**Kick-off: ball screw linear axis for the hire fleet**

A rental firm hires automation modules to machine builders and wants a motor-driven ball screw axis. A unit moves to a new cell every few weeks, is bolted down by people who don't know it, runs two shifts and comes back for a quick check. They will take 300 a year.

**Catalogue ratings**
- Stroke 1,700 mm; payload 120 kg, centred, axis level.
- Speed 155 mm/s; continuous thrust 1,275 N.
- Repeatability ±0.02 mm.

**Room and mass**
- Width at most 170 mm. At most 100 mm above the mounting face, and 100 mm past the drive end of the mounting plate.
- The plate is 20 mm thick. At the drive end the frame is open to 130 mm below the mounting face.
- At most 45 kg, for two people to lift.

**Interfaces**
- Plate: M8 threads in two rows 156 mm apart, the first 53 mm from the drive edge, then every 150 mm to 1,853, and a last pair at 1,903.
- Tooling: eight M8 threads at ±38 and ±68 mm along and ±78 across; two 6 mm dowel holes at 0 and ±78.
- The fleet's servo: 230 V, 750 W, 2.39 N m (7.17 peak), 3,000 rpm; 80 mm square, 109 long; 70 mm spigot, four holes on a 90 mm circle, shaft 19 x 35.
- 24 V signals for both limits and home, each on a three-pole M8 socket. A broken limit lead must stop travel.

**Use**
- 5 to 40 °C, with metal dust and small chips that must stay out of the guide and screw.
- Grease goes in without removing a cover.
- A damaged sensor lead is replaced on site without disturbing the screw's alignment.

Aim for a factory cost of 2,200 euros. Processes and suppliers are open.

## Design

## What the ratings ask of the drive

The servo gives 2.39 N m. The screw's lead has to turn that into 1,275 N, and at 155 mm/s the long screw must not whip. The longest free length is from the nut to the far bearing with the carriage at the drive end, about 1.83 m.

With a 21 mm root, and the nut taken as a fixed end, whip starts at 15.4 / (2π × 1.83²) × (0.021 / 4) × 5,120 = 19.7 Hz, or 1,180 rpm.

| Choice | Option | Result |
|---|---|---|
| Screw | 25 x 5 | 1,860 rpm needed; whips |
| | 25 x 20 | about 640 N with a 1:1 belt; too weak |
| | 20 x 10, same groove depth | whips near 900 rpm; 930 needed |
| | **25 x 10** | 930 rpm, 79% of whip speed |
| Motor | In line | 33 mm block + 109 mm motor = 142 mm past the plate |
| | Beside the base | wider than 170 mm |
| | Above | 37 + 110 + 40 = 187 mm high |
| | **Below, by belt** | 82 mm past the plate, 113 mm below the mounting face |
| Guide | Two bought rails | about 66 screws at 60 mm pitch, and two rails to align |
| | **Races in the base** | both tracks ground in one clamping |
| Cover | Bellows | folds add roughly 200 mm at each end, far past the last mounting screws |
| | **Steel strip** | adds no length |

Thrust is 2.39 × 2π × 0.85 / 0.010 = 1,276 N, with 85% assumed for all losses. One to one is enough only if that holds; otherwise the motor pulley needs fewer teeth, not a gearbox.

## A motor hung under the plate

Two 30-tooth pulleys and a 370 mm belt put the motor 110 mm below the screw. Its top lies 33 mm below the mounting face, 13 mm clear of the 20 mm plate.

The motor slides 3 mm up and 1 mm down in its plate. A hung weight tensions the belt with 138 N in all. Rated torque pulls 2.39 / 0.0239 = 100 N, which leaves 19 N in the slack strand.

## Holding a two-metre screw

Two 7203 angular contact bearings stand back to back in the drive block and take thrust both ways. At the servo's peak of 7.17 N m the thrust is about 3,825 N. For one 40° bearing that is an equivalent static load of 0.26 × 3,825 = 995 N. At peak torque the belt pulls the overhung pulley with 300 N, which puts 300 × 65.5 / 36 = 546 N on the outer bearing. Half of that counts, so the sum is about 1,270 N, against a static rating of about 5,500 N. Four M8 screws hold the block. The thrust acts above them and tilts the block about its lower edge, so each upper screw takes 3,825 × 37 × 33.5 / (2 × (33.5² + 8.5²)) = 1,985 N, or 54 MPa.

The far 6202 floats. Cooling from 20 to 5 °C shortens the aluminium base by 15 × 11e-6 × 1,970 = 0.33 mm more than the screw. A screw running 30 K warmer than the base grows 0.71 mm. The shaft end has 1.8 mm of room.

Each support sits on two dowels, in a hole and a slot. The tracks are ground true to the dowel holes, so nobody aligns the screw by hand.

## A guide inside the walls

The ball rows lie 108 mm apart. Each loaded row has 30 balls of 4.76 mm, of which about 24 lie clear of the track's relieved ends. The payload puts 120 × 9.81 / 48 = 25 N on each of these, or 35 N along its 45° contact. Contact stress at peak thrust is estimated at 2,120 MPa against a static limit of 4,200, still to be tested.

Each race is two bars, one for each flank, pressed together into a milled seat. The balls return through acetal tubes and caps. A spring wire keeps them in when the carriage is off the base.

The base section is about 3,700 mm²: × 1,968 mm × 2.7 g/cm³ = 19.7 kg. In steel it would weigh 57 kg, over the limit on its own.

## Keeping chips out of a slot that must open

A 136 x 0.15 mm strip lies on magnets along both walls. Rollers in the carriage lift it 15 mm, and sprung rollers lay it down again. At a 60 mm radius it bends to 190,000 × 0.15 / 120 = 240 MPa, reversed at every pass. Whether laser-cut 301 endures that through two shifts needs a bending test. Felt in each end cover sweeps it before it enters the carriage.

## Materials and processes at 300 a year

| Pieces | Material | Process and what it asks |
|---|---|---|
| Base | 6061-T6 | Extruded, so slots and grooves run full length; channel and race seats milled |
| Races | 100Cr6 | Drawn bar, milled, hardened, ground; tracks ground in place |
| Carriage, drive block, end plate, motor plate, belt cover | 6061-T6 | Milled, anodised |
| Bearing retainer | C45 | Turned, drilled, blackened |
| Spacers | 100Cr6 | Turned, hardened, ground as seal tracks |
| Return caps and guides (1,200 each) | Acetal | Moulded, with draft |
| Return tubes | Acetal | Extruded, faced, drilled |
| Retaining wires, holder springs | Spring steel | Bent; wound |
| Dust strip | 301 | Laser cut from hard band |
| Clamps, top cover, flag, socket bracket | 304 | Laser cut; the socket bracket bent |
| Axles, pivot pins | 303 | Ground bar, turned |
| Rollers | Acetal | Turned |
| Strip frames, roller holders (600 each) | PA12 | Nylon powder printing, holes reamed |
| End covers (600) | ABS | Moulded |
| Sensor brackets | 6061-T6 | Extruded angle, sawn, tapped |

The cost aim settles the frames and holders. They have lugs, forks and cross holes, and powder printing needs no mould with slides. It also favours stock pulleys, belt and bearings.

Bought are the servo, screw with nut, belt drive, bearings, seals, balls, magnets, felt, buffers, sensors with leads, and fasteners.

## Leads that a hirer can change

No cable moves. Three slotted optical sensors stand on the ledge. The limits trip 2 mm past each end of the stroke, and the buffers meet 5 mm later. Each limit conducts while its beam is clear, so a broken lead reads as a stop.

The leads lie in a groove in the wall, go down a duct in the drive block and end in M8 sockets below it. The duct is 5.1 mm wide and 14 deep at its narrowest; a plug measures 4.4 x 9.5 mm. A window in the base lets it out past the other leads. The block stays bolted.

The sockets face down beside the motor. Facing sideways from a bracket 61.5 mm off the middle, they would put a 40 mm plug 61.5 + 40 - 85 = 16.5 mm past the width. Facing down, a plug 12 mm thick on the outermost socket ends 63.5 + 6 = 69.5 mm from the middle, with 85 allowed. With a 4.5 mm lead bent along the axis at five times its thickness, it reaches 31.5 + 40 + 22.5 + 4.5 = 98.5 mm below the mounting face, where 130 mm is open.

The motor's two short leads end in latching plugs.

## Order of assembly and service

1. Press in the races and grind the tracks. Fit magnets, dowels and slot nuts.
2. Load the carriage with balls, close the circuits and slide it in.
3. Pass the screw through and bolt the nut. Fit drive block, bearings, retainer and locknut, then the far bearing and end plate.
4. Fit sensors and leads, then motor plate, motor, belt and cover.
5. Fit the lift rollers, lay the strip and clamp it at the drive end. Add the sprung frames and covers, pull the strip flat with 5 N and clamp the far end.

One sunken nipple in the carriage's side feeds the nut and both ball returns.

## What the mounting instructions say

A copy travels with each unit, for people who don't know it:

1. Two people lift the axis and slide it onto the plate from the drive end, because the motor reaches 82 mm under the plate. Never lower it straight down. It has no brake and must lie level.
2. Slide the far limit's bracket aside to reach the M8 screw at 1,853 mm. Reset it so that the limit trips 2 mm past the stroke. Push the home sensor's lead off the screw at 203 mm.
3. Join the earth screw to the machine's bond. Wire both limits so that an open circuit stops travel. Cap the servo drive's torque at 3.2 N m.
4. Run the axis only inside a guard whose switch cuts the servo's torque. The carriage can crush a finger at both ends.
5. Try the guard's switch and both limits at low speed before work starts.

## Check against the brief

| Target | Verdict |
|---|---|
| Stroke 1,700 mm | Met; 7 mm to the buffers at each end |
| 120 kg, centred, level | To be tested; 35 N a ball |
| 155 mm/s | To be tested; 930 rpm, 79% of calculated whip speed, where 80% is the usual limit. If it whips, the screw must be thicker |
| 1,275 N continuous | To be tested; 1,276 N if the efficiency reaches 85%, so no margin |
| ±0.02 mm | Missed while the screw warms up: 30 K shifts the carriage by 30 × 12e-6 × 1,780 = 0.64 mm at the far end. To be tested at steady temperature; the nut's order must first ask for preload, as play would count on approach from both sides. Does the buyer need it from cold? That takes a linear scale, at extra cost and with a moving lead, and a servo drive that can read it; the fleet's has to be checked |
| Width 170 mm | Not assured: 170 nominal with straight plugs on the M8 sockets, and the base's sides stay as extruded. Parts at 170 must be drawn narrower by their tolerance, and the motor's leads, now 130 mm off the middle, clipped within 85 |
| 100 mm above the face | Met, 87 |
| 100 mm past the plate | Met, 82 |
| 130 mm below the face | Met, 113, or 114 with the motor at its lowest |
| 45 kg | About 40 by estimate; to be weighed |
| Plate, tooling and servo interfaces | Met, but the far limit's bracket covers one M8 screw at 1,853 mm, and must be slid aside and reset; the home sensor's lead crosses one at 203 mm, and must be pushed off it |
| Limits, home, M8 sockets, broken lead | Met |
| 5 to 40 °C | Screw float met; strip slack to be tested cold. At 40 °C the base outgrows the strip by 20 × 6e-6 × 1,970 = 0.24 mm; whether that lifts it off its magnets must be worked out |
| Dust and chips | To be tested |
| Greasing with covers on | Met |
| Lead change | Met; the block stays in place, but sensor brackets in front of the lead come off and must be reset |
| Two shifts, quick check | Not shown; the life of guide, screw, bearings and belt has to be worked out, the strip's tested, and the check written |
| 2,200 euros | Not costed; quotes must be in before release |

Weak spots, with what each still needs:
- Above about 1,760 N of thrust the belt's slack strand loses its tension. Peak torque pulls 300 N, so the servo drive must cap torque at 3.2 N m. Tooth jump at that cap needs a test.
- The ball rows have no seals of their own under the strip, and nothing meters the grease between them. The caps need wipers if dust gets in, and the grease's split has to be measured.
- Worn base races mean a workshop repair; does that suit the buyer's fleet?
- There is no brake. The brief has the axis level, so none is needed.
- At the end of the stroke the end cover stops 17 mm from the drive block, and if the buffers are squeezed by 10 mm, it reaches the block. A finger between them would be crushed, so the axis must run inside a guard whose switch cuts the servo's torque; the mounting instructions demand it, but the buyer has yet to say whether machine builders will provide it.

I have not put a scale into the model that follows. Release waits for the buyer's answers, on warm-up above all, and for the open sums and tests.

design.py (build123d, millimetres) builds the pieces and their assembly, and ends with product, the parts list, where each made piece names the folder of its shop programs. Its other words: bodies: what moves as one, the first standing still; joins: how the copies of a body hold; joints: a tree, each at 0 in the pose drawn; flexible: thin and springy; stops: copies that meet at the end of a range; couples: gears, screws, belts and cables; springs: their two ends; cables: drawn only; order: each copy with the way it comes from, and how far; show: about six seconds of the product at work; stands: false if it is held, hung or bolted down; mounted: what a wall, door or bench holds; bends: pressed aside as the other moves; in_place: wound, tied or threaded where it sits; carries: the load of its use; yearly: how many are made in a year; spec: the ratings, loads, sizes and flows of such a product; drives: what moves each axis; tools: tool points with their payload; unit: two parts of one bought reducer or screw. Part 1 of 2:

FILE: design.py
"""Ball screw linear axis: 170 wide, 1700 stroke, 25 x 10 screw, 750 W servo folded underneath.

x runs along the base from its drive end. Heights count from the base's underside.
"""

from math import cos, radians, sin, sqrt, tan

from build123d import *


# Axis
STROKE, LEAD = 1700, 10
WIDTH = 170
SCREW_Z, BELT_CENTRES = 37, 110  # screw height
MOTOR_Z = SCREW_Z - BELT_CENTRES
MOTOR_SQUARE = 80
UNDERSIDE = MOTOR_SQUARE / 2 - MOTOR_Z  # above the foot of the belt case
CARRIAGE_X = 141
LEAD_IN = 0.5
SIDES = (-1, 1)
FORE, AFT, LEFT, RIGHT, UP, DOWN = (1, 0, 0), (-1, 0, 0), (0, 1, 0), (0, -1, 0), (0, 0, 1), (0, 0, -1)
PITCH = {3: 0.5, 4: 0.7, 5: 0.8, 6: 1, 8: 1.25}
CLEARANCE = {3: 3.4, 4: 4.5, 5: 5.5, 6: 6.6, 8: 9}
COUNTERBORE = {5: (9.5, 5.2), 6: (11, 6.5), 8: (14, 13)}

# Base
BASE_L, LEDGE_Z, WALL_Y, WALL_Z = 1968, 41, 69, 62
CHANNEL_Y, CHANNEL_R, FLOOR_Z, FOOT_Y = 55, 3, 10, 45
RECESS_Z, RECESS_DEPTH = (13.5, 29.2), 0.7
FLUTE_Z, FLUTE_DEPTH = (56.4, 59.4), 0.5
LEAD_GROOVE_Z, LEAD_GROOVE_W = 43.1, 3.2
LEAD_GROOVE_Y, LEAD_RIB = 59, 0.5  # the leads are pushed in past two ribs
T_SLOT_Z, T_MOUTH, T_LIP, T_ROOM, T_DEPTH = 53.1, 3.4, 2, 5.8, 5.2  # for DIN 562 M3 square nuts
MAGNET_Y, MAGNET_W, MAGNET_T, MAGNET_GROOVE = 62, 8, 2, 2.1
ROW_Y = 78
MOUNT_X = [53 + 150 * k for k in range(13)] + [1903]
POCKET_W, POCKET_Z = 15, 30.5
MOUNT_HOLES = [(x, s * ROW_Y, POCKET_Z) for s in SIDES for x in MOUNT_X[::-s]]  # for ISO 4762 M8
END_BOLTS = [(s * y, z) for s in SIDES for y, z in ((76.5, 33.5), (67, 8.5))]
END_THREAD = {8: 22, 6: 17}
END_DOWELS = [(s * 72, 20.5) for s in SIDES]
DOWEL_D, DOWEL_L, DOWEL_SET, DOWEL_DEPTH, DOWEL_SLIP = 6, 16, 9, 10, 6.03
DOWEL_SLOT = 2  # each screw support sits on one dowel by a reamed hole, and on the other by a slot of the same width
WINDOW_AT, WINDOW_D, WINDOW_H = (0, -81.5, LEAD_GROOVE_Z - LEAD_GROOVE_W / 2), 50, 7  # lets a sensor's plug pass the other leads
EARTH_AT, EARTH_THREAD = (34, 77, LEDGE_Z), 9  # on the ledge, where it is reached with the axis bolted down

# Guide: two circuits of graded balls, preloaded in gothic arches where they bear at 45 degrees
# Each arch is two bars in one seat, one for each flank
BALL_D, BALL_Y, BALL_Z, PRELOAD, ARCH_R = 4.76, 54, 28, 0.003, 2.48
ARCH_SHIFT = (ARCH_R - (BALL_D - PRELOAD) / 2) / sqrt(2)
TRACK_L, TURN_R, ROW_BALLS, TURN_BALLS = 140, 9.25, 30, 5
TURN_Y, RETURN_Y, RETURN_D = BALL_Y - TURN_R, BALL_Y - 2 * TURN_R, 5.2
TUBE_D, TUBE_BORE, TUBE_L, TUBE_SEAT_D, TUBE_MOUTH = 8, 5, TRACK_L - 0.4, 8.1, 0.3
TUBE_GROOVE_D, TUBE_GROOVE_W, TUBE_PORT_D = 7, 3, 1
RACE_W, RACE_T, RACE_PRESS, RACE_GAP = 12, 7, 0.05, 0.8
RACE_NOSE, RACE_NOSE_ANGLE, SEAT_MOUTH = 1.2, 15, 0.8  # lead-ins of the press fit
REBATE_Y, REBATE_H, REBATE_R = 4, 0.9, 0.5  # room for the retaining wire and for grease
CROWN, CROWN_L, BELL_R, BELL_L = 0.02, 10, 2.85, 1.5  # a ball takes up its load over two diameters
BASE_RACE_L, CARRIAGE_RACE_L = BASE_L - 1, TRACK_L - 0.2
WIRE_D, WIRE_R, WIRE_CURL, WIRE_TAIL, WIRE_PLAY = 1, TURN_R + 3.1, 110, 3.5, 0.1  # keeps a row in, and lifts its balls into the turns
CAP_R, CAP_H, CAP_T, CAP_SCREW_Z, CAP_SPIGOT_D, CAP_SPIGOT_L = 13.3, 28, 2.5, 10, 5.35, 1.5
CAP_WAY_D, CAP_DOME_X, CAP_SEAT_D, CAP_SEAT_DEPTH, CAP_THREAD = 5.4, 1.6, 5.5, 1.7, 9
LIP_X, LIP_R = (4.8, 10.5), (2.2, 2.1)  # the scoop runs in the base's track, on both sides of the wire
GUIDE_R, GUIDE_H, GUIDE_DRAFT = 8, 9, 0.35
GATE_ROOM_R, GATE_ROOM_H = 2, 0.7  # pockets in the cap take the guide's gate mark, whichever way up it lies

# Carriage, about its centre
TABLE_L, TABLE_Z, SKIRT_Z, TABLE_CHAMFER = 164, 87, 61, 1.5
PAD_Y, TAB_X, TAB_W, TAB_Z = 70, 22, 18, 84
BODY_Y, BODY_Z, WING_Y, WING_Z = 53, 13, 72, 63.5
BRIDGE_STEPS = [(44, 74), (56, 71), (TRACK_L / 2, 68)]  # half length and height; their round corners clear the edges of a cold, slack strip
BRIDGE_Z, BRIDGE_CORNER, STEP_CORNER = BRIDGE_STEPS[0][1], 5.5, 8.5
TOOL_HOLES, TOOL_THREAD = [(s * x, s * ROW_Y, TABLE_Z) for s in SIDES for x in (-68, -38, 38, 68)], 16
TOOL_DOWELS, TOOL_DOWEL_DEPTH = [(0, s * ROW_Y, TABLE_Z) for s in SIDES], 9
TAB_HOLES = [(e * TAB_X, s * ROW_Y, TAB_Z) for s in SIDES for e in SIDES]
M3_THREAD = 6
NOTCH_X, NOTCH_Z, NOTCH_Y, NOTCH_R = (-23, 11), 71, -77.5, 3
FLAG_HOLES = [(x, NOTCH_Y, 66) for x in (-16, 4)]
FLAG_X, FLAG_Z = (-5, NOTCH_X[1] - 1), 52  # stays in a limit's beam until the buffers are squeezed by 10
CAP_HOLES = [(s * TURN_Y, BALL_Z + e * CAP_SCREW_Z) for s in SIDES for e in SIDES]
GREASE_X, GALLERY_DEPTH, GALLERY_THREAD = -10, (19, 30), 8.5
NIPPLE_WELL_D, NIPPLE_WELL, NIPPLE_Z, NIPPLE_THREAD, NIPPLE_WAY = 11, 12, 68, 7, 70
NIPPLE_MOUTH, NIPPLE_AT = ((GREASE_X, WIDTH / 2 - depth, NIPPLE_Z) for depth in (0, NIPPLE_WELL))
SEAT_Y = BALL_Y - RACE_GAP - RACE_T
GALLERIES = [((GREASE_X, NIPPLE_AT[1] - NIPPLE_WAY, BRIDGE_Z), DOWN, GALLERY_DEPTH[0])]
GALLERIES += [((GREASE_X, s * SEAT_Y, BALL_Z), (0, -s, 0), GALLERY_DEPTH[1]) for s in SIDES]

# Ball screw with a DIN 69051 form B nut
SCREW_D, TRACK_PCD, TRACK_R, JOURNAL_D, SEAT_D, CIRCLIP_D = 25, 26, 2.5, 17, 15, 14.3
NUT_D, NUT_L, NUT_FLANGE_D, NUT_FLANGE_T, NUT_FLATS, NUT_PCD = 40, 85, 62, 12, 48, 51
NUT_BORE_DEPTH, SCREW_WAY_D, NUT_THREAD = 75, 28, 15
NUT_HOLES = [(s * NUT_PCD / 2 * cos(radians(a)), SCREW_Z + NUT_PCD / 2 * sin(radians(a))) for s in SIDES for a in (-45, 0, 45)]

# Drive block and end plate
BLOCK_T, BLOCK_Z, BLOCK_Y, BLOCK_CHAMFER, SHOULDER_Z, END_T = 33, 82, 68.5, 1, 42, 16
NOSE_L, NOSE_Y, NOSE_Z, NOSE_R = 14, 46, 14, 3  # reaches into the channel
BEARING_D, BEARING_W, BEARING_X = 40, 12, 5  # 7203 pair and its shoulder
SEAL_D, SEAL_W, SEAL_LIP_D = 32, 7, 27
SPACER_D, SPACER_L, SPACER_BORE, LOCKNUT_L = 22, 14, 17.02, 10
RETAINER_X = BEARING_X - 2 * BEARING_W
RETAINER_D, RETAINER_PCD, RETAINER_FLANGE, RETAINER_L, RETAINER_PILOT = 64, 51, (3.5, 13.8), 17, 39.96  # one diameter of grip under each screw
RETAINER_LIP, RETAINER_ROOM_D, RETAINER_ROOM, RETAINER_THREAD = 3, 65, 11, 12
RETAINER_HOLES = [(RETAINER_PCD / 2 * cos(radians(a)), RETAINER_PCD / 2 * sin(radians(a))) for a in range(0, 360, 90)]
FAR_D, FAR_W, FAR_DEPTH, FAR_RELIEF_D, FAR_RELIEF = 35, 11, 12.5, 28, 14.5  # floating 6202
FAR_X = BASE_L - 1
BUFFERS, BUFFER_THREAD, POST_L, BUFFER_L = [(s * 38, 52) for s in SIDES], 9, 35, 15
DUCT_Y, DUCT_Z, DUCT_DEPTH, DUCT_R = (-55.1, -60.2, -66.8), (24, 38, 51), 14, 2.6  # takes the sensor leads down, and passes their plugs
SHOULDER_HOLES, SHOULDER_HOLE_D, SHOULDER_HOLE_DEPTH = [(END_T / 2, s * 79.5, SHOULDER_Z) for s in SIDES], 2, 2

# Belt case, about the motor plate's face on the drive block
PLATE_T, PLATE_STEP, PLATE_PAD = 7, 6, 1
PLATE_BOLTS, PLATE_THREAD = [(s * 31, SCREW_Z + e * 27) for s in SIDES for e in SIDES], 14
PLATE_DOWEL, PLATE_DOWEL_DEPTH = (20, 72), 6.5  # a step keeps the dowel out of the belt
MOTOR_PILOT, MOTOR_PCD, MOTOR_SHAFT_D, MOTOR_SHAFT_L = 70, 90, 19, 35  # 80 frame servo face
MOTOR_FLANGE_T, MOTOR_BODY_L, MOTOR_NECK_L, MOTOR_L = 7, 88, 5, 109
MOTOR_BOLTS = [(s * MOTOR_PCD / sqrt(8), e * MOTOR_PCD / sqrt(8)) for s in SIDES for e in SIDES]
ROTOR_X, ROTOR_D, ROTOR_L = 22, 44, 45
MOTOR_HEADS = [(s * a, e * b) for a, b in ((36.2, 21.6), (21.6, 36.2)) for s in SIDES for e in SIDES]
MOTOR_OUTLETS = (68, 100)  # power and encoder, behind the flange
TENSION_TRAVEL, TENSION_Z = 4, MOTOR_Z + 1  # the motor slides 3 up and 1 down
PILOT_SLOT, PILOT_DEPTH, PULLEY_WAY = 70.2, 3.5, 58
NUT_POCKET, NUT_POCKET_DEPTH, NUT_RELIEF_D = 10.4, 6.2, 3.4
NUT_POCKET_Z, NUT_LIP_T, NUT_LIP_L = (-7.2, 13.4), 1, 3  # a nut goes in at the top, and drops behind two lips onto its screw's line
COVER_DEPTH, COVER_WALL, COVER_CHAMFER, COVER_R = 42, 2.5, 2, 7
COVER_SCREWS, COVER_THREAD = [(s * 33.5, z) for s in SIDES for z in (-9, -23)], 11
COVER_BOSS_Y, COVER_BOSS_Z = 28.5, (-28, -4)

# Stock HTD 5M pulleys and belt; only the motor's pulley has flanges, so that the belt slides onto the other
TEETH, BELT_PITCH, PULLEY_D, PULLEY_W, BELT_W, BELT_BACK = 30, 5, 46.6, 17, 15, 1.7
ROOT_D, ROOT_R, TOOTH_TIP_R = 3.2, 22.75, 0.45
FLANGE_D, FLANGE_T, FLANGE_SEAT_D, FLANGE_SEAT_L = 54, 1.5, 38, 2.3
HUB_D, HUB_END, SET_SCREW_Z, SET_SCREW_L = 34, 29, 24.2, 5
BELT_X = -54.5
KEYS = {SEAT_D: (5, 3, 2.3), MOTOR_SHAFT_D: (6, 3.5, 2.8)}  # DIN 6885: width, depth in shaft, depth in hub
KEY_L, SCREW_KEY_X, MOTOR_KEY_X = 25, -60, -20.5

# Dust strip and its rollers
STRIP_W, STRIP_T = 136, 0.15  # hard rolled, and so magnetic; the arch bends it to 240 MPa
CLAMP_L, CLAMP_W, CLAMP_X, CLAMP_SCREW_Y = 134, 12, 6.5, 40
CLAMP_T, SHEET = 1.5, 2
STRIP_SLOPE, STRIP_R = 14, 60
LIFT_X, LIFT_Y, LIFT_Z, LIFT_D, LIFT_L = 37, 30, 71, 12, 18
AXLE_D, AXLE_L, AXLE_FLAT, AXLE_FLAT_L, AXLE_SCREW_Y = 6, 90, 1.5, 30, 10
AXLE_SLOT, LIFT_POCKET, LIFT_POCKET_Z = (97, 6.1), (18, 19, 3), 64
AXLE_HOLES = [(e * LIFT_X, s * AXLE_SCREW_Y, LIFT_Z - AXLE_D / 2) for e in SIDES for s in SIDES]
PRESS_X, PRESS_Y, PRESS_D, PRESS_L, PIN_D, ROLLER_PLAY = 112, 59, 10, 12, 4, 0.1
PRESS_Z = WALL_Z + STRIP_T + PRESS_D / 2
PIN_SEAT_D = 3.94  # both cheeks of a fork grip its ISO 2338 pin
PIVOT_X, PIVOT_Z, PIVOT_L, HOLDER_LIFT = 92.5, 73, 44, 5
LUG_Y, EAR_Y, FORK_W = (9, 14), (14.3, 19), 18
CLIP_Y, CLIP_GROOVE_D, CLIP_GROOVE_W = 19.2, 3.2, 0.65  # DIN 6799 3.2
FRAME_T, FRAME_Z, FRAME_HOLES = 5, (71.5, 79.5), [(s * 75, 75.5) for s in SIDES]
BEAM_X, BEAM_Z = (97.5, 106.3), (66.3, 72.5)
SPRING_X, SPRING_Z, SPRING_D, SPRING_WIRE, SPRING_FITTED, SPRING_FREE = 102, 68, 6, 0.6, 7, 13.5  # 5 N at the rollers

# Carriage end covers
TIP_X, TIP_Y, TIP_R, TIP_Z, ROOF_Z = 124, 69, 9, 76, 85
HOOD_Y, HOOD_Z, HOOD_WALL, HOOD_DRAFT = 84.3, 64, 2, 1
HOOD_NOTCH_W, HOOD_NOTCH_Z = 7, 66  # clears a clamp screw when the buffers are squeezed
WIPER_T, WIPER_H, WIPER_X, WIPER_PRESS = 2, 10, 118, 1  # felt, drawn free: it stays on the strip as the sprung frame lifts its cover
WIPER_Z = WALL_Z + STRIP_T - WIPER_PRESS
HOOD_SCREWS, HOOD_TAB_W, HOOD_TAB_X = [(76.5, s * 35) for s in SIDES], 14, 72

# Sensors
BRACKET_L, BRACKET_H, BRACKET_WALL, BRACKET_FOOT = 51, 19, 1.5, 3.5
BRACKET_SCREWS, BRACKET_STATIONS = (-20, 4), (-2, 9.5)
FOOT_HOLES, FOOT_HOLE_D = [(e * 21, -12) for e in SIDES], 4
SENSOR_Y, SENSOR_W, SENSOR_FOOT, SENSOR_SCREW_Y, SENSOR_REACH = -9.5, 13, 3, 3.5, 9
SENSORS = [(115.5, BRACKET_STATIONS[1], -1), (170, BRACKET_STATIONS[0], 1), (1864, BRACKET_STATIONS[0], 1)]  # bracket, station, way the plug points
PLUG_X, PLUG_L, PLUG_W, LEAD_D = 3.5, 10, 9.5, 2.4
PANEL_X, PANEL_Y, PANEL_Z, PANEL_T = (-32, -1), (43.5, 71.5, 84.5), -30, 1.5  # the sockets' bracket under the drive block: shelf, web and foot
PANEL_SCREWS, PANEL_THREAD = [(x, 79, 0) for x in (-24.5, -8.5)], 8
SOCKETS, SOCKET_D, SOCKET_BACK = [(-24.5, 50), (-16.5, 63.5), (-8.5, 50)], 8, 12  # M8 x 1, IEC 61076-2-104


def at(point, way, x=None):
    """A place whose z axis points along way."""
    return Location(Plane(point, x_dir=x, z_dir=way))


def on_face(x, pattern):
    """A pattern of (y, z) on the face at x."""
    return [(x, y, z) for y, z in pattern]


def mirrored(half):
    """The corners of an outline that is symmetric about its second axis."""
    return half + [(-c[0], *c[1:]) for c in reversed(half)]


def outline(corners, plane=Plane.XY):
    """A sketch through corners (u, v) or (u, v, radius)."""
    with BuildSketch(plane) as sketch:
        Polygon(*[c[:2] for c in corners], align=None)
        for radius in sorted({c[2] for c in corners if len(c) > 2}):
            spots = [Vector(c[:2]) for c in corners if c[2:] == (radius,)]
            fillet([v for v in sketch.vertices() if any((Vector(v) - p).length < 1e-4 for p in spots)], radius)
    return sketch.sketch


def oblong(u, v, radius):
    """The corners of a rounded rectangle between two pairs of limits."""
    return [(u[0], v[0], radius), (u[1], v[0], radius), (u[1], v[1], radius), (u[0], v[1], radius)]


def block(x, y, z, mode=Mode.ADD):
    """A box between three pairs of limits."""
    with Locations((min(x), min(y), min(z))):
        Box(abs(x[1] - x[0]), abs(y[1] - y[0]), abs(z[1] - z[0]), align=Align.MIN, mode=mode)


def rod(points, way, d, length, mode=Mode.ADD):
    """Cylinders that start at points and run along way."""
    with Locations(*[at(p, way) for p in points]):
        Cylinder(d / 2, length, align=(Align.CENTER, Align.CENTER, Align.MIN), mode=mode)


def hole(points, way, d, depth, lead_in=0):
    rod(points, way, d, depth, Mode.SUBTRACT)
    if lead_in:
        with Locations(*[at(p, way) for p in points]):
            Cone(d / 2 + lead_in, d / 2, lead_in, align=(Align.CENTER, Align.CENTER, Align.MIN), mode=Mode.SUBTRACT)


def drilled(points, way, d, depth):
    """A blind hole that ends in the point of a 118 degree drill."""
    for point in points:
        section = outline([(0, 0), (d / 2, 0), (d / 2, depth), (0, depth + 0.3 * d)], Plane(at(point, way) * Rot(90, 0, 0)))
        revolve(section, Axis(point, way), mode=Mode.SUBTRACT)


def tap_drill_depth(m, depth):
    return depth + 2 * PITCH[m]


def tapped(points, way, m, depth):
    hole(points, way, m, depth)
    hole(points, way, m - PITCH[m], tap_drill_depth(m, depth))


def reamed(points, way, d, depth):
    """A dowel hole, with the pilot drill running 1 deeper."""
    hole(points, way, d, depth, 0.3)
    hole(points, way, round(d) - 0.2, depth + 1)


def counterbored(points, way, m, through):
    hole(points, way, CLEARANCE[m], through)
    hole(points, way, *COUNTERBORE[m])


def turned(profile):
    """Revolves corners (radius, z) about the z axis."""
    revolve(outline(profile, Plane.XZ), Axis.Z)


def bush(bore, outside, length, edge):
    """The corners of a ring with four chamfers."""
    a, b = bore / 2, outside / 2
    return [(a, edge), (a + edge, 0), (b - edge, 0), (b, edge), (b, length - edge), (b - edge, length), (a + edge, length), (a, length - edge)]


# ---------------------------------------------------------------- base and guide


def base_section(stock=0):
    """The extrusion; stock is what the die leaves on the feet, on the channel's walls and in the race seats."""
    side, r = WIDTH / 2, 0.4
    groove = (LEAD_GROOVE_Z - LEAD_GROOVE_W / 2, LEAD_GROOVE_Z + LEAD_GROOVE_W / 2)
    t_slot = [(WALL_Y, T_MOUTH / 2), (WALL_Y - T_LIP, T_MOUTH / 2), (WALL_Y - T_LIP, T_ROOM / 2), (WALL_Y - T_DEPTH, T_ROOM / 2)]
    rib = [(WALL_Y - r, 0), (WALL_Y - 1, LEAD_RIB), (WALL_Y - 1.3, LEAD_RIB), (WALL_Y - 1.7, 0)]
    magnet = (MAGNET_Y + MAGNET_W / 2 + 0.2, MAGNET_Y - MAGNET_W / 2 - 0.2)
    wall, flank, mouth = CHANNEL_Y - stock, RACE_W / 2 - stock, SEAT_MOUTH + 2 * stock
    seat = [(wall, flank + mouth), (wall + mouth, flank), (BALL_Y + RACE_GAP + RACE_T - stock, flank)]
    return mirrored([
        (FOOT_Y - 1, 1), (FOOT_Y + stock, -stock), (side, -stock),
        (side, RECESS_Z[0]), (side - RECESS_DEPTH, RECESS_Z[0] + r), (side - RECESS_DEPTH, RECESS_Z[1] - r), (side, RECESS_Z[1]),
        (side, LEDGE_Z - 1), (side - 1, LEDGE_Z), (WALL_Y, LEDGE_Z),
        (WALL_Y, groove[0]), *[(y, groove[0] + h) for y, h in rib], (LEAD_GROOVE_Y, groove[0], 1),
        (LEAD_GROOVE_Y, groove[1], 1), *[(y, groove[1] - h) for y, h in reversed(rib)], (WALL_Y, groove[1]),
        *[(y, T_SLOT_Z - h, r) for y, h in t_slot], *[(y, T_SLOT_Z + h, r) for y, h in reversed(t_slot)],
        (WALL_Y, FLUTE_Z[0]), (WALL_Y - FLUTE_DEPTH, FLUTE_Z[0] + r), (WALL_Y - FLUTE_DEPTH, FLUTE_Z[1] - r), (WALL_Y, FLUTE_Z[1]),
        (WALL_Y, WALL_Z, r),
        (magnet[0], WALL_Z, r), (magnet[0], WALL_Z - MAGNET_GROOVE), (magnet[1], WALL_Z - MAGNET_GROOVE), (magnet[1], WALL_Z, r),
        (wall + r, WALL_Z), (wall, WALL_Z - r),
        *[(y, BALL_Z + h) for y, h in seat], *[(y, BALL_Z - h) for y, h in reversed(seat)],
        (wall, FLOOR_Z, CHANNEL_R),
    ])


def make_base():
    with BuildPart() as base:
        extrude(outline(base_section(), Plane.YZ), BASE_L, dir=FORE)
        with BuildSketch(Plane.XY.offset(POCKET_Z)):
            with Locations(*[(x, s * (ROW_Y + POCKET_W / 2)) for x in MOUNT_X for s in SIDES]):
                SlotCenterToCenter(POCKET_W, POCKET_W, rotation=90)
        extrude(amount=LEDGE_Z - POCKET_Z, mode=Mode.SUBTRACT)
        hole(MOUNT_HOLES, DOWN, CLEARANCE[8], POCKET_Z)
        for x, way, m in ((0, FORE, 8), (BASE_L, AFT, 6)):
            tapped(on_face(x, END_BOLTS), way, m, END_THREAD[m])
            hole(on_face(x, END_DOWELS), way, DOWEL_D, DOWEL_DEPTH, 0.3)
            drilled(on_face(x, END_DOWELS), way, DOWEL_D - 0.2, DOWEL_DEPTH)
        hole([WINDOW_AT], UP, WINDOW_D, WINDOW_H)
        tapped([EARTH_AT], DOWN, 4, EARTH_THREAD)
    return base.part


def track_end(length):
    """Corners (x, radius) of the crown and the bell at the +x end of a flank."""
    end = length / 2
    return [(end - CROWN_L, ARCH_R), (end - BELL_L, ARCH_R + CROWN), (end, BELL_R)]


def race(length):
    """One flank along x: ball centres on the axis, back toward +y, and the other flank's bar against z = 0."""
    half, back = (RACE_W + RACE_PRESS) / 2, RACE_GAP + RACE_T
    nose, ease = back - RACE_NOSE, RACE_NOSE * tan(radians(RACE_NOSE_ANGLE))
    centre = (0, -ARCH_SHIFT, -ARCH_SHIFT)
    with BuildPart() as bar:
        section = [(RACE_GAP, REBATE_H), (REBATE_Y, REBATE_H, REBATE_R), (REBATE_Y, 0), (nose, 0), (back, ease), (back, half - ease), (nose, half), (RACE_GAP, half)]
        extrude(outline(section, Plane.YZ), length / 2, both=True)
        revolve(outline(mirrored(track_end(length) + [(length / 2, 0)]), Plane(centre, x_dir=FORE, z_dir=DOWN)), Axis(centre, FORE), mode=Mode.SUBTRACT)
    return bar.part


def make_base_race():
    return race(BASE_RACE_L)


def make_carriage_race():
    return race(CARRIAGE_RACE_L)


def table_plan():
    x, y, c = TABLE_L / 2, WIDTH / 2, TABLE_CHAMFER
    return mirrored([(x - c, -y), (x, c - y), (x, y - c), (x - c, y)])


def notch_outline():
    return oblong(NOTCH_X, (SKIRT_Z - 2 * NOTCH_R, NOTCH_Z), NOTCH_R)


def make_carriage():
    end, table = TRACK_L / 2, TABLE_L / 2
    with BuildPart() as carriage:
        extrude(outline(table_plan(), Plane.XY.offset(SKIRT_Z)), TABLE_Z - SKIRT_Z, dir=UP)
        chamfer(carriage.edges().filter_by(Axis.X).group_by(Axis.Z)[-1], TABLE_CHAMFER)
        block((-table, table), (-WING_Y, WING_Y), (SKIRT_Z, WING_Z), Mode.SUBTRACT)
        block((-end, end), (-BODY_Y, BODY_Y), (BODY_Z, WING_Z))
        # Strip channel, stepping down toward both ends
        block((-table, table), (-PAD_Y, PAD_Y), (BRIDGE_Z, TABLE_Z), Mode.SUBTRACT)
        for e in SIDES:
            for (start, _), (_, z) in zip(BRIDGE_STEPS, BRIDGE_STEPS[1:]):
                step = oblong((e * start, e * TIP_X), (-PAD_Y, PAD_Y), STEP_CORNER)
                extrude(outline(step, Plane.XY.offset(z)), TABLE_Z - z, dir=UP, mode=Mode.SUBTRACT)
            mouth = oblong((e * end, e * TIP_X), (-PAD_Y, PAD_Y), BRIDGE_CORNER)
            extrude(outline(mouth, Plane.XY.offset(WING_Z)), TABLE_Z - WING_Z, dir=UP, mode=Mode.SUBTRACT)
            block((e * TAB_X - TAB_W / 2, e * TAB_X + TAB_W / 2), (-WIDTH, WIDTH), (TAB_Z, TABLE_Z), Mode.SUBTRACT)
        # Seats of the lift rollers
        with BuildSketch(Plane.XY.offset(LIFT_Z - AXLE_D / 2)):
            with GridLocations(2 * LIFT_X, 0, 2, 1):
                SlotOverall(*AXLE_SLOT, rotation=90)
        extrude(amount=AXLE_D, mode=Mode.SUBTRACT)
        with BuildSketch(Plane.XY.offset(LIFT_POCKET_Z)):
            with GridLocations(2 * LIFT_X, 2 * LIFT_Y, 2, 2):
                RectangleRounded(*LIFT_POCKET)
        extrude(amount=LIFT_D, mode=Mode.SUBTRACT)
        tapped(AXLE_HOLES, DOWN, 3, M3_THREAD + 1)
        # Tool face: eight M8 and two 6 H7
        tapped(TOOL_HOLES, DOWN, 8, TOOL_THREAD)
        reamed(TOOL_DOWELS, DOWN, DOWEL_D, TOOL_DOWEL_DEPTH)
        tapped(TAB_HOLES, DOWN, 3, M3_THREAD + 1)
        # Race seats and ball returns
        seat = mirrored([(RACE_W / 2, SEAT_Y), (RACE_W / 2, BODY_Y - SEAT_MOUTH), (RACE_W / 2 + SEAT_MOUTH, BODY_Y)])
        for s in SIDES:
            extrude(outline([(s * y, BALL_Z + h) for h, y in seat], Plane.YZ), end, both=True, mode=Mode.SUBTRACT)
            hole([(-end, s * RETURN_Y, BALL_Z)], FORE, TUBE_SEAT_D, TRACK_L)
        for e in SIDES:
            hole(on_face(e * end, CAP_HOLES), (-e, 0, 0), CAP_SEAT_D, CAP_SEAT_DEPTH)
            tapped(on_face(e * end, CAP_HOLES), (-e, 0, 0), 3, CAP_THREAD)
            tapped(on_face(e * table, FRAME_HOLES), (-e, 0, 0), 3, M3_THREAD)
        # Nut seat
        hole([(-end, 0, SCREW_Z)], FORE, NUT_D, NUT_BORE_DEPTH, LEAD_IN)
        hole([(-end, 0, SCREW_Z)], FORE, SCREW_WAY_D, TRACK_L)
        tapped(on_face(-end, NUT_HOLES), FORE, 6, NUT_THREAD)
        # Flag notch
        extrude(outline(notch_outline(), Plane.XZ.offset(-NOTCH_Y)), WIDTH / 2 + NOTCH_Y, dir=RIGHT, mode=Mode.SUBTRACT)
        tapped(FLAG_HOLES, LEFT, 3, M3_THREAD)
        # Grease runs from the nipple down to the groove round the nut, and from there by two like ways to the return bores
        hole([NIPPLE_MOUTH], RIGHT, NIPPLE_WELL_D, NIPPLE_WELL)
        hole([NIPPLE_AT], RIGHT, 6, NIPPLE_THREAD)
        drilled([NIPPLE_AT], RIGHT, 6 - PITCH[6], NIPPLE_WAY)
        for point, way, depth in GALLERIES:
            hole([point], way, 4, GALLERY_THREAD)
            drilled([point], way, 4 - PITCH[4], depth)
    return carriage.part


def make_return_tube():
    """Lines a return bore; along z about its middle. A ring groove meets the grease gallery however the tube lies."""
    with BuildPart() as tube:
        Cylinder(TUBE_D / 2, TUBE_L)
        chamfer(tube.edges().filter_by(GeomType.CIRCLE), TUBE_MOUTH)
        for e in SIDES:
            hole([(0, 0, e * TUBE_L / 2)], (0, 0, -e), TUBE_BORE, TUBE_L, TUBE_MOUTH)
            with BuildSketch(Plane.XY.offset(e * GREASE_X)):
                Circle(TUBE_D / 2)
                Circle(TUBE_GROOVE_D / 2, mode=Mode.SUBTRACT)
            extrude(amount=TUBE_GROOVE_W / 2, both=True, mode=Mode.SUBTRACT)
            hole([(TUBE_D / 2, 0, e * GREASE_X)], AFT, TUBE_PORT_D, TUBE_D / 2)
    return tube.part


def make_retaining_wire():
    """About the middle of a circuit, with its straight toward +y. Each end curls into a return cap."""
    with BuildPart() as wire:
        with BuildLine() as path:
            Line((-TRACK_L / 2, WIRE_R), (TRACK_L / 2, WIRE_R))
            for e in SIDES:
                curl = JernArc((e * TRACK_L / 2, WIRE_R), (e, 0), WIRE_R, -e * WIRE_CURL)
                tail = Line(curl @ 1, curl @ 1 + (curl % 1) * WIRE_TAIL)
        with BuildSketch(Plane(tail @ 1, z_dir=tail % 1)):
            Circle(WIRE_D / 2)
        sweep(path=path.wire())
    return wire.part


def ball_turn():
    """The room that a return cap leaves for the balls, for its inner guide with its gate mark, and for the retaining wire."""
    r, h, floor = CAP_WAY_D / 2, GUIDE_H / 2, WIRE_R + WIRE_D / 2
    pocket = h + GATE_ROOM_H
    with BuildPart() as room:
        with BuildSketch(Plane.YZ):
            Polygon((0, h), (-GUIDE_R, h - GUIDE_DRAFT), (-GUIDE_R, GUIDE_DRAFT - h), (0, -h), align=None)
            Polygon((0, pocket), (-GATE_ROOM_R, pocket - 0.1), (-GATE_ROOM_R, 0.1 - pocket), (0, -pocket), align=None)
            with Locations((-TURN_R + r / 2, 0)):
                SlotCenterToCenter(r, CAP_WAY_D)
        revolve(axis=Axis.Z, revolution_arc=180)
        with BuildSketch():  # the wire lies on its groove's floor and stands 0.1 proud, so that the balls run on steel
            with BuildLine():
                curl = JernArc((0, floor), (1, 0), floor, -WIRE_CURL)
                tip = curl @ 1 + (curl % 1) * (WIRE_TAIL + 3 * WIRE_PLAY)
                Polyline(curl @ 1, tip, (0, tip.Y), curl @ 0)
            make_face()
        extrude(amount=WIRE_D / 2 + WIRE_PLAY, both=True)
    return room.part


def make_return_cap():
    """About the centre of the turn: x leaves the carriage, +y faces the base race."""
    edge = TURN_R + RACE_GAP / 2
    with BuildPart() as cap:
        dome = [(0, 6.5), (-9.5, 6), (-CAP_R, 2.6), (-CAP_R, -2.6), (-9.5, -6), (0, -6.5)]
        revolve(outline(dome, Plane.YZ.offset(CAP_DOME_X)), Axis((CAP_DOME_X, 0, 0), UP), 180)
        plate = [(-CAP_R - 0.2, -5, 1), (-4, -CAP_H / 2, 2), (CAP_R, -CAP_H / 2), (CAP_R, CAP_H / 2), (-4, CAP_H / 2, 2), (-CAP_R - 0.2, 5, 1)]
        extrude(outline(plate, Plane.YZ), CAP_T, dir=FORE)
        flank = [(0, edge), (CAP_R, edge - CAP_R * tan(radians(1))), (CAP_R, 2 * CAP_R), (0, 2 * CAP_R)]
        extrude(outline(flank), CAP_H, both=True, mode=Mode.SUBTRACT)
        with Locations(at((LIP_X[0], TURN_R, 0), FORE)):
            Cone(*LIP_R, LIP_X[1] - LIP_X[0], align=(Align.CENTER, Align.CENTER, Align.MIN))
        add(ball_turn(), mode=Mode.SUBTRACT)
        rod([(0, 0, e * CAP_SCREW_Z) for e in SIDES], AFT, CAP_SPIGOT_D, CAP_SPIGOT_L)
        hole([(CAP_T, 0, e * CAP_SCREW_Z) for e in SIDES], AFT, 3.2, CAP_T + CAP_SPIGOT_L)
    return cap.part


def guide_core():
    """The hollow in the back of a return guide."""
    with BuildPart() as core:
        revolve(outline([(0, 2.6), (-4.6, 2.3), (-4.6, -2.3), (0, -2.6)], Plane.YZ), Axis.Z, 180)
    return core.part


def make_return_guide():
    r, h = GUIDE_R - 0.06, GUIDE_H / 2 - 0.06
    tip = h - 0.15
    with BuildPart() as guide:
        with BuildSketch(Plane.YZ):
            Polygon((0, tip), (-r, h - GUIDE_DRAFT), (-r, GUIDE_DRAFT - h), (0, -tip), align=None)
            with Locations((-TURN_R, 0)):
                Circle(RETURN_D / 2, mode=Mode.SUBTRACT)
        revolve(axis=Axis.Z, revolution_arc=180)
        add(guide_core(), mode=Mode.SUBTRACT)
    return guide.part


# ---------------------------------------------------------------- screw supports


def end_outline(half_width, height):
    return mirrored([(WIDTH / 2, 0, 0.5), (WIDTH / 2, SHOULDER_Z), (half_width, SHOULDER_Z), (half_width, height)])


def nose_outline():
    return oblong((-NOSE_Y, NOSE_Y), (NOSE_Z, WALL_Z), NOSE_R)


def duct_outline():
    (inner, leg, head), (low, high, top) = DUCT_Y, DUCT_Z
    return [(inner, -DUCT_DEPTH), (inner, top, DUCT_R), (head, top, DUCT_R), (head, high, DUCT_R), (leg, low, DUCT_R), (leg, -DUCT_DEPTH)]


def dowel_seats(way):
    """In a support's joint face. The slot points at the hole, and takes up the scatter of the dowels' spacing."""
    reamed(on_face(0, END_DOWELS[:1]), way, DOWEL_SLIP, DOWEL_DEPTH)
    for width, depth, taper in ((DOWEL_SLIP, DOWEL_DEPTH, 0), (DOWEL_SLIP + 2 * LEAD_IN, LEAD_IN, 45)):
        with BuildSketch(Plane((0, *END_DOWELS[1]), x_dir=LEFT, z_dir=way)) as slot:
            SlotCenterToCenter(DOWEL_SLOT, width)
        extrude(slot.sketch, depth, taper=taper, mode=Mode.SUBTRACT)


def make_drive_block():
    outer = [(-BLOCK_T, 0, SCREW_Z)]
    floor = RETAINER_ROOM - BLOCK_T
    with BuildPart() as drive:
        extrude(outline(end_outline(BLOCK_Y, BLOCK_Z), Plane.YZ), BLOCK_T, dir=AFT)
        for s in SIDES:
            corner = [(-BLOCK_T, s * WIDTH / 2), (BLOCK_CHAMFER - BLOCK_T, s * WIDTH / 2), (-BLOCK_T, s * (WIDTH / 2 - BLOCK_CHAMFER))]
            extrude(outline(corner), SHOULDER_Z, dir=UP, mode=Mode.SUBTRACT)
        extrude(outline(nose_outline(), Plane.YZ), NOSE_L, dir=FORE)
        hole(outer, FORE, RETAINER_ROOM_D, RETAINER_ROOM, LEAD_IN)
        hole([(floor, 0, SCREW_Z)], FORE, BEARING_D, BEARING_X - floor, LEAD_IN)
        hole([(BEARING_X, 0, SCREW_Z)], FORE, SEAL_D, SEAL_W + LEAD_IN, LEAD_IN)
        hole(outer, FORE, SEAL_LIP_D, BLOCK_T + NOSE_L)
        tapped([(floor, y, SCREW_Z + z) for y, z in RETAINER_HOLES], FORE, 5, RETAINER_THREAD)
        counterbored(on_face(-BLOCK_T, END_BOLTS), FORE, 8, BLOCK_T)
        tapped(on_face(-BLOCK_T, PLATE_BOLTS), FORE, 6, PLATE_THREAD)
        reamed(on_face(-BLOCK_T, [PLATE_DOWEL]), FORE, DOWEL_D, DOWEL_DEPTH)
        dowel_seats(AFT)
        tapped(on_face(NOSE_L, BUFFERS), AFT, 5, BUFFER_THREAD)
        tapped([(CLAMP_X, s * CLAMP_SCREW_Y, WALL_Z) for s in SIDES], DOWN, 3, M3_THREAD - 1)
        extrude(outline(duct_outline(), Plane.YZ), DUCT_DEPTH, dir=AFT, mode=Mode.SUBTRACT)
        tapped(PANEL_SCREWS, UP, 4, PANEL_THREAD)
    return drive.part


def make_end_plate():
    with BuildPart() as plate:
        extrude(outline(end_outline(WALL_Y, WALL_Z), Plane.YZ), END_T, dir=FORE)
        hole([(0, 0, SCREW_Z)], FORE, FAR_D, FAR_DEPTH, LEAD_IN)
        hole([(0, 0, SCREW_Z)], FORE, FAR_RELIEF_D, FAR_RELIEF)
        counterbored(on_face(END_T, END_BOLTS), AFT, 6, END_T)
        dowel_seats(FORE)
        tapped(on_face(0, BUFFERS), FORE, 5, BUFFER_THREAD)
        tapped([(CLAMP_X, s * CLAMP_SCREW_Y, WALL_Z) for s in SIDES], DOWN, 3, M3_THREAD - 1)
        hole(SHOULDER_HOLES, DOWN, SHOULDER_HOLE_D, SHOULDER_HOLE_DEPTH)
    return plate.part


def make_bearing_retainer():
    """z = 0 bears on the outer ring, with the flange 0.5 clear of the block; the far spigot centres the motor plate."""
    pilot, rim, c = RETAINER_PILOT / 2, RETAINER_D / 2, LEAD_IN
    low, high = RETAINER_FLANGE
    with BuildPart() as retainer:
        turned([(0, 0), (pilot - c, 0), (pilot, c), (pilot, low), (rim - c, low), (rim, low + c), (rim, high - c), (rim - c, high),
                (pilot, high), (pilot, RETAINER_L - c), (pilot - c, RETAINER_L), (0, RETAINER_L)])
        hole([(0, 0, RETAINER_L)], DOWN, SEAL_D, RETAINER_L - RETAINER_LIP, c)
        hole([(0, 0, 0)], UP, SEAL_LIP_D, RETAINER_L)
        counterbored([(x, y, high) for x, y in RETAINER_HOLES], DOWN, 5, high - low)
    return retainer.part


def make_spacer():
    with BuildPart() as spacer:
        turned(bush(SPACER_BORE, SPACER_D, SPACER_L, 0.4))
    return spacer.part


# ---------------------------------------------------------------- belt drive


def case_outline():
    y, c = MOTOR_SQUARE / 2, COVER_CHAMFER
    return mirrored([(y - c, -UNDERSIDE), (y, c - UNDERSIDE), (y, BLOCK_Z - c), (y - c, BLOCK_Z)])


def cover_room():
    y = MOTOR_SQUARE / 2 - COVER_WALL
    low, high = COVER_BOSS_Z
    return mirrored([(y, COVER_WALL - UNDERSIDE, COVER_R), (y, low, COVER_R), (COVER_BOSS_Y, low, 1.5), (COVER_BOSS_Y, high, 1.5),
                     (y, high, COVER_R), (y, BLOCK_Z - COVER_WALL, COVER_R)])


def pad_outline():
    """The raised pad that locates the belt cover, with 0.15 of play at the sides and the top."""
    y = MOTOR_SQUARE / 2 - COVER_WALL - 0.15
    return oblong((-y, y), (0, BLOCK_Z - COVER_WALL - 0.15), COVER_R)


def nut_reliefs(y, z):
    """Centres of the corner reliefs of the square nut's pocket at y, z."""
    return [(y + s * (NUT_POCKET / 2 - 1.1), z + end - e * 1.1) for s in SIDES for e, end in zip(SIDES, NUT_POCKET_Z)]


def make_motor_plate():
    half = MOTOR_SQUARE / 2
    slots = [(y, TENSION_Z + z) for y, z in MOTOR_BOLTS]
    with BuildPart() as plate:
        block((-PLATE_T, 0), (-half, half), (-UNDERSIDE, BLOCK_Z))
        block((0, PLATE_STEP), (-half, half), (-UNDERSIDE, MOTOR_Z + half))
        extrude(outline(pad_outline(), Plane.YZ.offset(-PLATE_T)), PLATE_PAD, dir=AFT)
        hole([(0, 0, SCREW_Z)], AFT, BEARING_D, PLATE_T + PLATE_PAD, LEAD_IN)
        hole(on_face(0, PLATE_BOLTS), AFT, CLEARANCE[6], PLATE_T + PLATE_PAD)
        hole(on_face(0, COVER_SCREWS), AFT, CLEARANCE[4], PLATE_T)
        hole(on_face(0, [PLATE_DOWEL]), AFT, DOWEL_SLIP, PLATE_DOWEL_DEPTH, 0.3)
        hole(on_face(0, [PLATE_DOWEL]), AFT, DOWEL_D - 0.2, PLATE_T + PLATE_PAD)
        with BuildSketch(Plane.YZ.offset(PLATE_STEP)):
            with Locations((0, TENSION_Z)):
                SlotCenterToCenter(TENSION_TRAVEL, PILOT_SLOT, rotation=90)
        extrude(amount=-PILOT_DEPTH, mode=Mode.SUBTRACT)
        with BuildSketch(Plane.YZ.offset(-PLATE_T)):
            with Locations(*[(y, z + NUT_POCKET_Z[0]) for y, z in slots]):
                Rectangle(NUT_POCKET, NUT_POCKET_Z[1] - NUT_POCKET_Z[0], align=(Align.CENTER, Align.MIN))
            with Locations(*[p for slot in slots for p in nut_reliefs(*slot)]):
                Circle(NUT_RELIEF_D / 2)
        extrude(amount=NUT_POCKET_DEPTH, mode=Mode.SUBTRACT)
        with BuildSketch(Plane.YZ.offset(-PLATE_T)):
            with Locations(*slots):
                Rectangle(NUT_POCKET, NUT_LIP_L)
        extrude(amount=NUT_LIP_T)
        with BuildSketch(Plane.YZ.offset(PLATE_STEP)):
            with Locations((0, TENSION_Z)):
                SlotCenterToCenter(TENSION_TRAVEL, PULLEY_WAY, rotation=90)
            with Locations(*slots):
                SlotCenterToCenter(TENSION_TRAVEL, CLEARANCE[6], rotation=90)
        extrude(amount=-PLATE_STEP - PLATE_T, mode=Mode.SUBTRACT)
    return plate.part


def make_belt_cover():
    """x = 0 lies on the motor plate."""
    with BuildPart() as cover:
        extrude(outline(case_outline(), Plane.YZ), COVER_DEPTH, dir=AFT)
        chamfer(cover.faces().sort_by(Axis.X)[0].edges(), COVER_CHAMFER)
        extrude(outline(cover_room(), Plane.YZ), COVER_DEPTH - COVER_WALL, dir=AFT, mode=Mode.SUBTRACT)
        tapped(on_face(0, COVER_SCREWS), AFT, 4, COVER_THREAD)
    return cover.part


# ---------------------------------------------------------------- dust strip


STRIP_RISE = LIFT_Z + LIFT_D / 2 - WALL_Z
STRIP_RAMP = (STRIP_RISE - 2 * STRIP_R * (1 - cos(radians(STRIP_SLOPE)))) / sin(radians(STRIP_SLOPE))
STRIP_CREST = 2 * (PRESS_X - 2 * STRIP_R * sin(radians(STRIP_SLOPE)) - STRIP_RAMP * cos(radians(STRIP_SLOPE)))
STRIP_ENDS, STRIP_SLOT = (CLAMP_X - CLAMP_W / 2, BASE_L + CLAMP_X + CLAMP_W / 2), 2
CLAMP_HOLES = [(x + CLAMP_X, s * CLAMP_SCREW_Y) for x in (0, BASE_L) for s in SIDES]


def make_dust_strip():
    """Underside on z = 0, arched as it lies through the carriage."""
    run = [(CARRIAGE_X - PRESS_X - STRIP_ENDS[0], 1), (STRIP_RAMP, -1), (STRIP_CREST, -1), (STRIP_RAMP, 1)]
    with BuildPart() as strip:
        with BuildSketch(Plane.XZ):
            with BuildLine():
                for z in (0, STRIP_T):
                    point, way = Vector(STRIP_ENDS[0], z), Vector(1, 0)
                    for length, turn in run:
                        straight = Line(point, point + way * length)
                        bend = JernArc(straight @ 1, way, STRIP_R + turn * (STRIP_T / 2 - z), turn * STRIP_SLOPE)
                        point, way = bend @ 1, bend % 1
                    Line(point, (STRIP_ENDS[1], z))
                for x in STRIP_ENDS:
                    Line((x, 0), (x, STRIP_T))
            make_face()
        extrude(amount=STRIP_W / 2, both=True)
        with BuildSketch():
            with Locations(*CLAMP_HOLES):
                SlotCenterToCenter(STRIP_SLOT, CLEARANCE[3])
        extrude(amount=STRIP_T, mode=Mode.SUBTRACT)
    return strip.part


def make_strip_clamp():
    with BuildPart() as clamp:
        with BuildSketch():
            RectangleRounded(CLAMP_W, CLAMP_L, 2)
        extrude(amount=CLAMP_T)
        hole([(0, s * CLAMP_SCREW_Y, 0) for s in SIDES], UP, CLEARANCE[3], CLAMP_T)
    return clamp.part


def make_lift_axle():
    """Along z about its middle, with the screws' flat toward +x."""
    with BuildPart() as axle:
        Cylinder(AXLE_D / 2, AXLE_L)
        chamfer(axle.edges().filter_by(GeomType.CIRCLE), LEAD_IN)
        block((AXLE_FLAT, AXLE_D), (-AXLE_D, AXLE_D), (-AXLE_FLAT_L / 2, AXLE_FLAT_L / 2), Mode.SUBTRACT)
        hole([(AXLE_FLAT, 0, s * AXLE_SCREW_Y) for s in SIDES], AFT, 3.2, AXLE_D)
    return axle.part


def make_lift_roller():
    with BuildPart() as roller:
        turned(bush(AXLE_D + ROLLER_PLAY, LIFT_D, LIFT_L, 0.3))
    return roller.part


def make_press_roller():
    with BuildPart() as roller:
        turned(bush(PIN_D + ROLLER_PLAY, PRESS_D, PRESS_L, 0.3))
    return roller.part


def make_pivot_pin():
    r, groove, end = PIN_D / 2, CLIP_GROOVE_D / 2, PIVOT_L / 2
    half = [(r, CLIP_Y), (groove, CLIP_Y), (groove, CLIP_Y + CLIP_GROOVE_W), (r, CLIP_Y + CLIP_GROOVE_W), (r, end - 0.3), (r - 0.3, end), (0, end)]
    with BuildPart() as pin:
        turned([(x, -z) for x, z in reversed(half)] + half)
    return pin.part


def make_strip_frame():
    """Bridges the strip at the table's +x end; about the carriage's centre."""
    back, front = TABLE_L / 2, TABLE_L / 2 + FRAME_T
    low, high = FRAME_Z
    seat = SPRING_Z + SPRING_FITTED
    stop = PIVOT_Z + (BEAM_X[1] - PIVOT_X) * sin(radians(HOLDER_LIFT)) + (BEAM_Z[1] - PIVOT_Z) * cos(radians(HOLDER_LIFT))
    with BuildPart() as frame:
        block((back, front), (-79, 79), FRAME_Z)
        hole(on_face(back, FRAME_HOLES), FORE, CLEARANCE[3], FRAME_T)
        block((HOOD_TAB_X, back), (0.3 - PAD_Y, PAD_Y - 0.3), FRAME_Z)  # stiffens the bridge and pilots it between the pads
        hole([(x, y, high) for x, y in HOOD_SCREWS], DOWN, 2.3, high - low, 0.3)
        lug = [(front, low), (PIVOT_X - 3, PIVOT_Z - 4, 2), (PIVOT_X + 4, PIVOT_Z - 4, 3.5), (PIVOT_X + 4, PIVOT_Z + 4, 3.5), (front, high)]
        for s in SIDES:
            extrude(outline(lug, Plane.XZ.offset(-s * LUG_Y[0])), LUG_Y[1] - LUG_Y[0], dir=(0, s, 0))
        hole([(PIVOT_X, -LUG_Y[1], PIVOT_Z)], LEFT, PIN_D + 0.05, 2 * LUG_Y[1])
        # The tongue seats the spring, and its tip limits the holder's lift
        tongue = [(front, low + 1), (PIVOT_X - 3, seat + 0.5), (BEAM_X[0], seat + 0.5), (BEAM_X[0], seat), (105.4, seat), (105.4, stop),
                  (107.2, stop), (107.2, seat + 2), (PIVOT_X, high), (front, high)]
        extrude(outline(tongue, Plane.XZ), LUG_Y[0], both=True)
        rod([(SPRING_X, 0, seat)], DOWN, SPRING_D - 2 * SPRING_WIRE - 0.4, 2)
    return frame.part

def make_roller_holder():
    """Rocks on the pivot pin and carries a press roller over each magnet strip; about the carriage's centre."""
    half = PRESS_Y + FORK_W / 2
    low, high = BEAM_Z
    with BuildPart() as holder:
        block(BEAM_X, (-half, half), BEAM_Z)
        rib = [(BEAM_X[1], low), (PRESS_X - 2.5, low), (PRESS_X - 2.5, high - 1), (BEAM_X[1], high)]
        extrude(outline(rib, Plane.XZ), half - FORK_W, both=True)
        ear = [(BEAM_X[0], low), (BEAM_X[1] - 3, low), (BEAM_X[1] - 3, high), (PIVOT_X + 1, PIVOT_Z + 4, 3), (PIVOT_X - 4, PIVOT_Z + 4, 3.5), (PIVOT_X - 4, PIVOT_Z - 3, 3.5)]
        fork = [(BEAM_X[1] - 4, low), (PRESS_X - 2, PRESS_Z - 4, 3), (PRESS_X + 4, PRESS_Z - 4, 3.5), (PRESS_X + 4, PRESS_Z + 4, 3.5), (BEAM_X[1], high)]
        for s in SIDES:
            extrude(outline(ear, Plane.XZ.offset(-s * EAR_Y[0])), EAR_Y[1] - EAR_Y[0], dir=(0, s, 0))
            for e in SIDES:
                extrude(outline(fork, Plane.XZ.offset(-s * PRESS_Y - e * FORK_W / 2)), (FORK_W - PRESS_L) / 2 - 0.3, dir=(0, -e, 0))
            hole([(PRESS_X, s * half, PRESS_Z)], (0, -s, 0), PIN_SEAT_D, FORK_W)
        hole([(PIVOT_X, -EAR_Y[1], PIVOT_Z)], LEFT, PIN_D + ROLLER_PLAY, 2 * EAR_Y[1])
        hole([(SPRING_X, 0, high)], DOWN, SPRING_D + 0.7, high - SPRING_Z)
    return holder.part


def make_holder_spring():
    with BuildPart() as spring:
        rod([(0, 0, 0)], UP, SPRING_D, SPRING_FITTED)
        hole([(0, 0, 0)], UP, SPRING_D - 2 * SPRING_WIRE, SPRING_FITTED)
    return spring.part


# ---------------------------------------------------------------- carriage covers


def hood_plan(inset):
    """The end cover's lower rim, or with inset a line inside it, running on behind the table's end."""
    back = TABLE_L / 2
    wide = HOOD_Y + 6 * (HOOD_Y - TIP_Y) / (TIP_X - back)
    with BuildSketch(Plane.XY.offset(HOOD_Z)) as rim:
        add(outline([(back - 6, -wide), (TIP_X, -TIP_Y, TIP_R), (TIP_X, TIP_Y, TIP_R), (back - 6, wide)]))
        if inset:
            offset(amount=-inset, kind=Kind.INTERSECTION)
    return rim.sketch


def hood(inset=0):
    """The end cover's outer body, or with inset its room."""
    back = TABLE_L / 2
    roof = Plane((back, 0, ROOF_Z), z_dir=(ROOF_Z - TIP_Z, 0, TIP_X - back)).offset(-inset)
    with BuildPart() as body:
        extrude(hood_plan(inset), TABLE_Z + 1 - HOOD_Z, taper=HOOD_DRAFT)
        split(bisect_by=roof, keep=Keep.BOTTOM)
        fillet(body.faces().sort_by(Axis.Z)[-1].edges().sort_by(Axis.X)[1:], 0.5 if inset else 1)
    return body.part


def behind_hood():
    """All that lies behind the end cover's drafted back edge."""
    back = TABLE_L / 2
    return [(HOOD_TAB_X - 30, HOOD_Z), (back, HOOD_Z), (back + 0.3, TABLE_Z + 1), (HOOD_TAB_X - 30, TABLE_Z + 1)]


def hood_notch(side):
    return [(side * CLAMP_SCREW_Y + y, z) for y, z in mirrored([(HOOD_NOTCH_W / 2 + 0.5, HOOD_Z), (HOOD_NOTCH_W / 2, HOOD_NOTCH_Z)])]


def make_end_cover():
    """At the table's +x end; about the carriage's centre."""
    back, low = TABLE_L / 2, FRAME_Z[1]
    with BuildPart() as cover:
        add(hood())
        add(hood(HOOD_WALL), mode=Mode.SUBTRACT)
        extrude(outline(behind_hood(), Plane.XZ), WIDTH, both=True, mode=Mode.SUBTRACT)
        for s in SIDES:
            extrude(outline(hood_notch(s), Plane.YZ.offset(TIP_X)), 2 * HOOD_WALL, dir=AFT, mode=Mode.SUBTRACT)
        # Two tabs reach under the top cover
        tab = [(HOOD_TAB_X, low), (back + 2.4, low), (back + 2.6, ROOF_Z - 1.5), (back + 0.4, ROOF_Z - 1.5), (back + 0.2, low + HOOD_WALL), (HOOD_TAB_X, low + HOOD_WALL)]
        for x, y in HOOD_SCREWS:
            extrude(outline(tab, Plane.XZ.offset(-y)), HOOD_TAB_W / 2, both=True)
            hole([(x, y, low)], UP, CLEARANCE[3], HOOD_WALL)
    return cover.part


def make_top_cover():
    with BuildPart() as cover:
        with BuildSketch():
            RectangleRounded(TABLE_L, 2 * PAD_Y - 0.4, 0.5)
            with GridLocations(2 * TAB_X, 0, 2, 1):
                RectangleRounded(TAB_W - 0.4, WIDTH - 1, 1)
        extrude(amount=SHEET)
        hole([(x, y, 0) for x, y, _ in TAB_HOLES], UP, CLEARANCE[3], SHEET)
    return cover.part


# ---------------------------------------------------------------- sensor fittings


def bracket_section():
    t, leg = BRACKET_WALL, WIDTH / 2 - WALL_Y
    return [(y, z, 0.4) for y, z in ((-leg, BRACKET_FOOT), (-leg, 0), (0, 0), (0, BRACKET_H), (-t, BRACKET_H))] + [(-t, BRACKET_FOOT, 1)]


def make_sensor_bracket():
    """Its heel lies on the x axis, in the corner of ledge and wall."""
    with BuildPart() as bracket:
        extrude(outline(bracket_section(), Plane.YZ), BRACKET_L / 2, both=True)
        hole([(x, 0, T_SLOT_Z - LEDGE_Z) for x in BRACKET_SCREWS], RIGHT, CLEARANCE[3], BRACKET_WALL)
        hole([(x, SENSOR_Y + s * SENSOR_SCREW_Y, 0) for x in BRACKET_STATIONS for s in SIDES], UP, 3, BRACKET_FOOT)
        hole([(x, y, 0) for x, y in FOOT_HOLES], UP, FOOT_HOLE_D, BRACKET_FOOT)
    return bracket.part


def make_flag():
    """Drawn flat: x as on the carriage, y its height."""
    left, (tab, right), top = NOTCH_X[0] + 1, FLAG_X, NOTCH_Z - 0.3
    with BuildPart() as flag:
        extrude(outline([(left, SKIRT_Z, 1), (tab, SKIRT_Z, 1), (tab, FLAG_Z, 1), (right, FLAG_Z, 1), (right, top, NOTCH_R), (left, top, NOTCH_R)]), SHEET, dir=UP)
        hole([(x, z, 0) for x, _, z in FLAG_HOLES], UP, CLEARANCE[3], SHEET)
    return flag.part


def make_socket_bracket():
    """Its foot lies under the drive block, and the sockets face down from its shelf, beside the motor."""
    (edge, web, toe), shelf, t = PANEL_Y, PANEL_Z, PANEL_T
    section = [(toe, 0), (web, 0, 2 * t), (web, shelf, t), (edge, shelf), (edge, shelf - t), (web + t, shelf - t, 2 * t), (web + t, -t, t), (toe, -t)]
    with BuildPart() as bracket:
        extrude(outline(section, Plane.YZ.offset(PANEL_X[0])), PANEL_X[1] - PANEL_X[0], dir=FORE)
        ends = bracket.edges().filter_by(Axis.Z).group_by(Axis.Y)
        fillet(ends[0] + ends[-1], 3)
        hole(PANEL_SCREWS, DOWN, CLEARANCE[4], t)
        hole([(x, y, shelf) for x, y in SOCKETS], DOWN, SOCKET_D + 0.2, t)
    return bracket.part


# ---------------------------------------------------------------- bought units

SHOULDER_X = BEARING_X + SPACER_L
LOCKNUT_X = RETAINER_X - SPACER_L
PULLEY_STOP_X = BELT_X + PULLEY_W / 2 + FLANGE_SEAT_L
MOTOR_X = PLATE_STEP - BLOCK_T


def keyseat(x, d):
    """A DIN 6885 seat in a shaft along x, open toward +y."""
    width, depth, _ = KEYS[d]
    with BuildSketch(Plane.XZ.offset(depth - d / 2)) as seat:
        with Locations((x, 0)):
            SlotOverall(KEY_L, width)
    extrude(seat.sketch, width, dir=LEFT, mode=Mode.SUBTRACT)
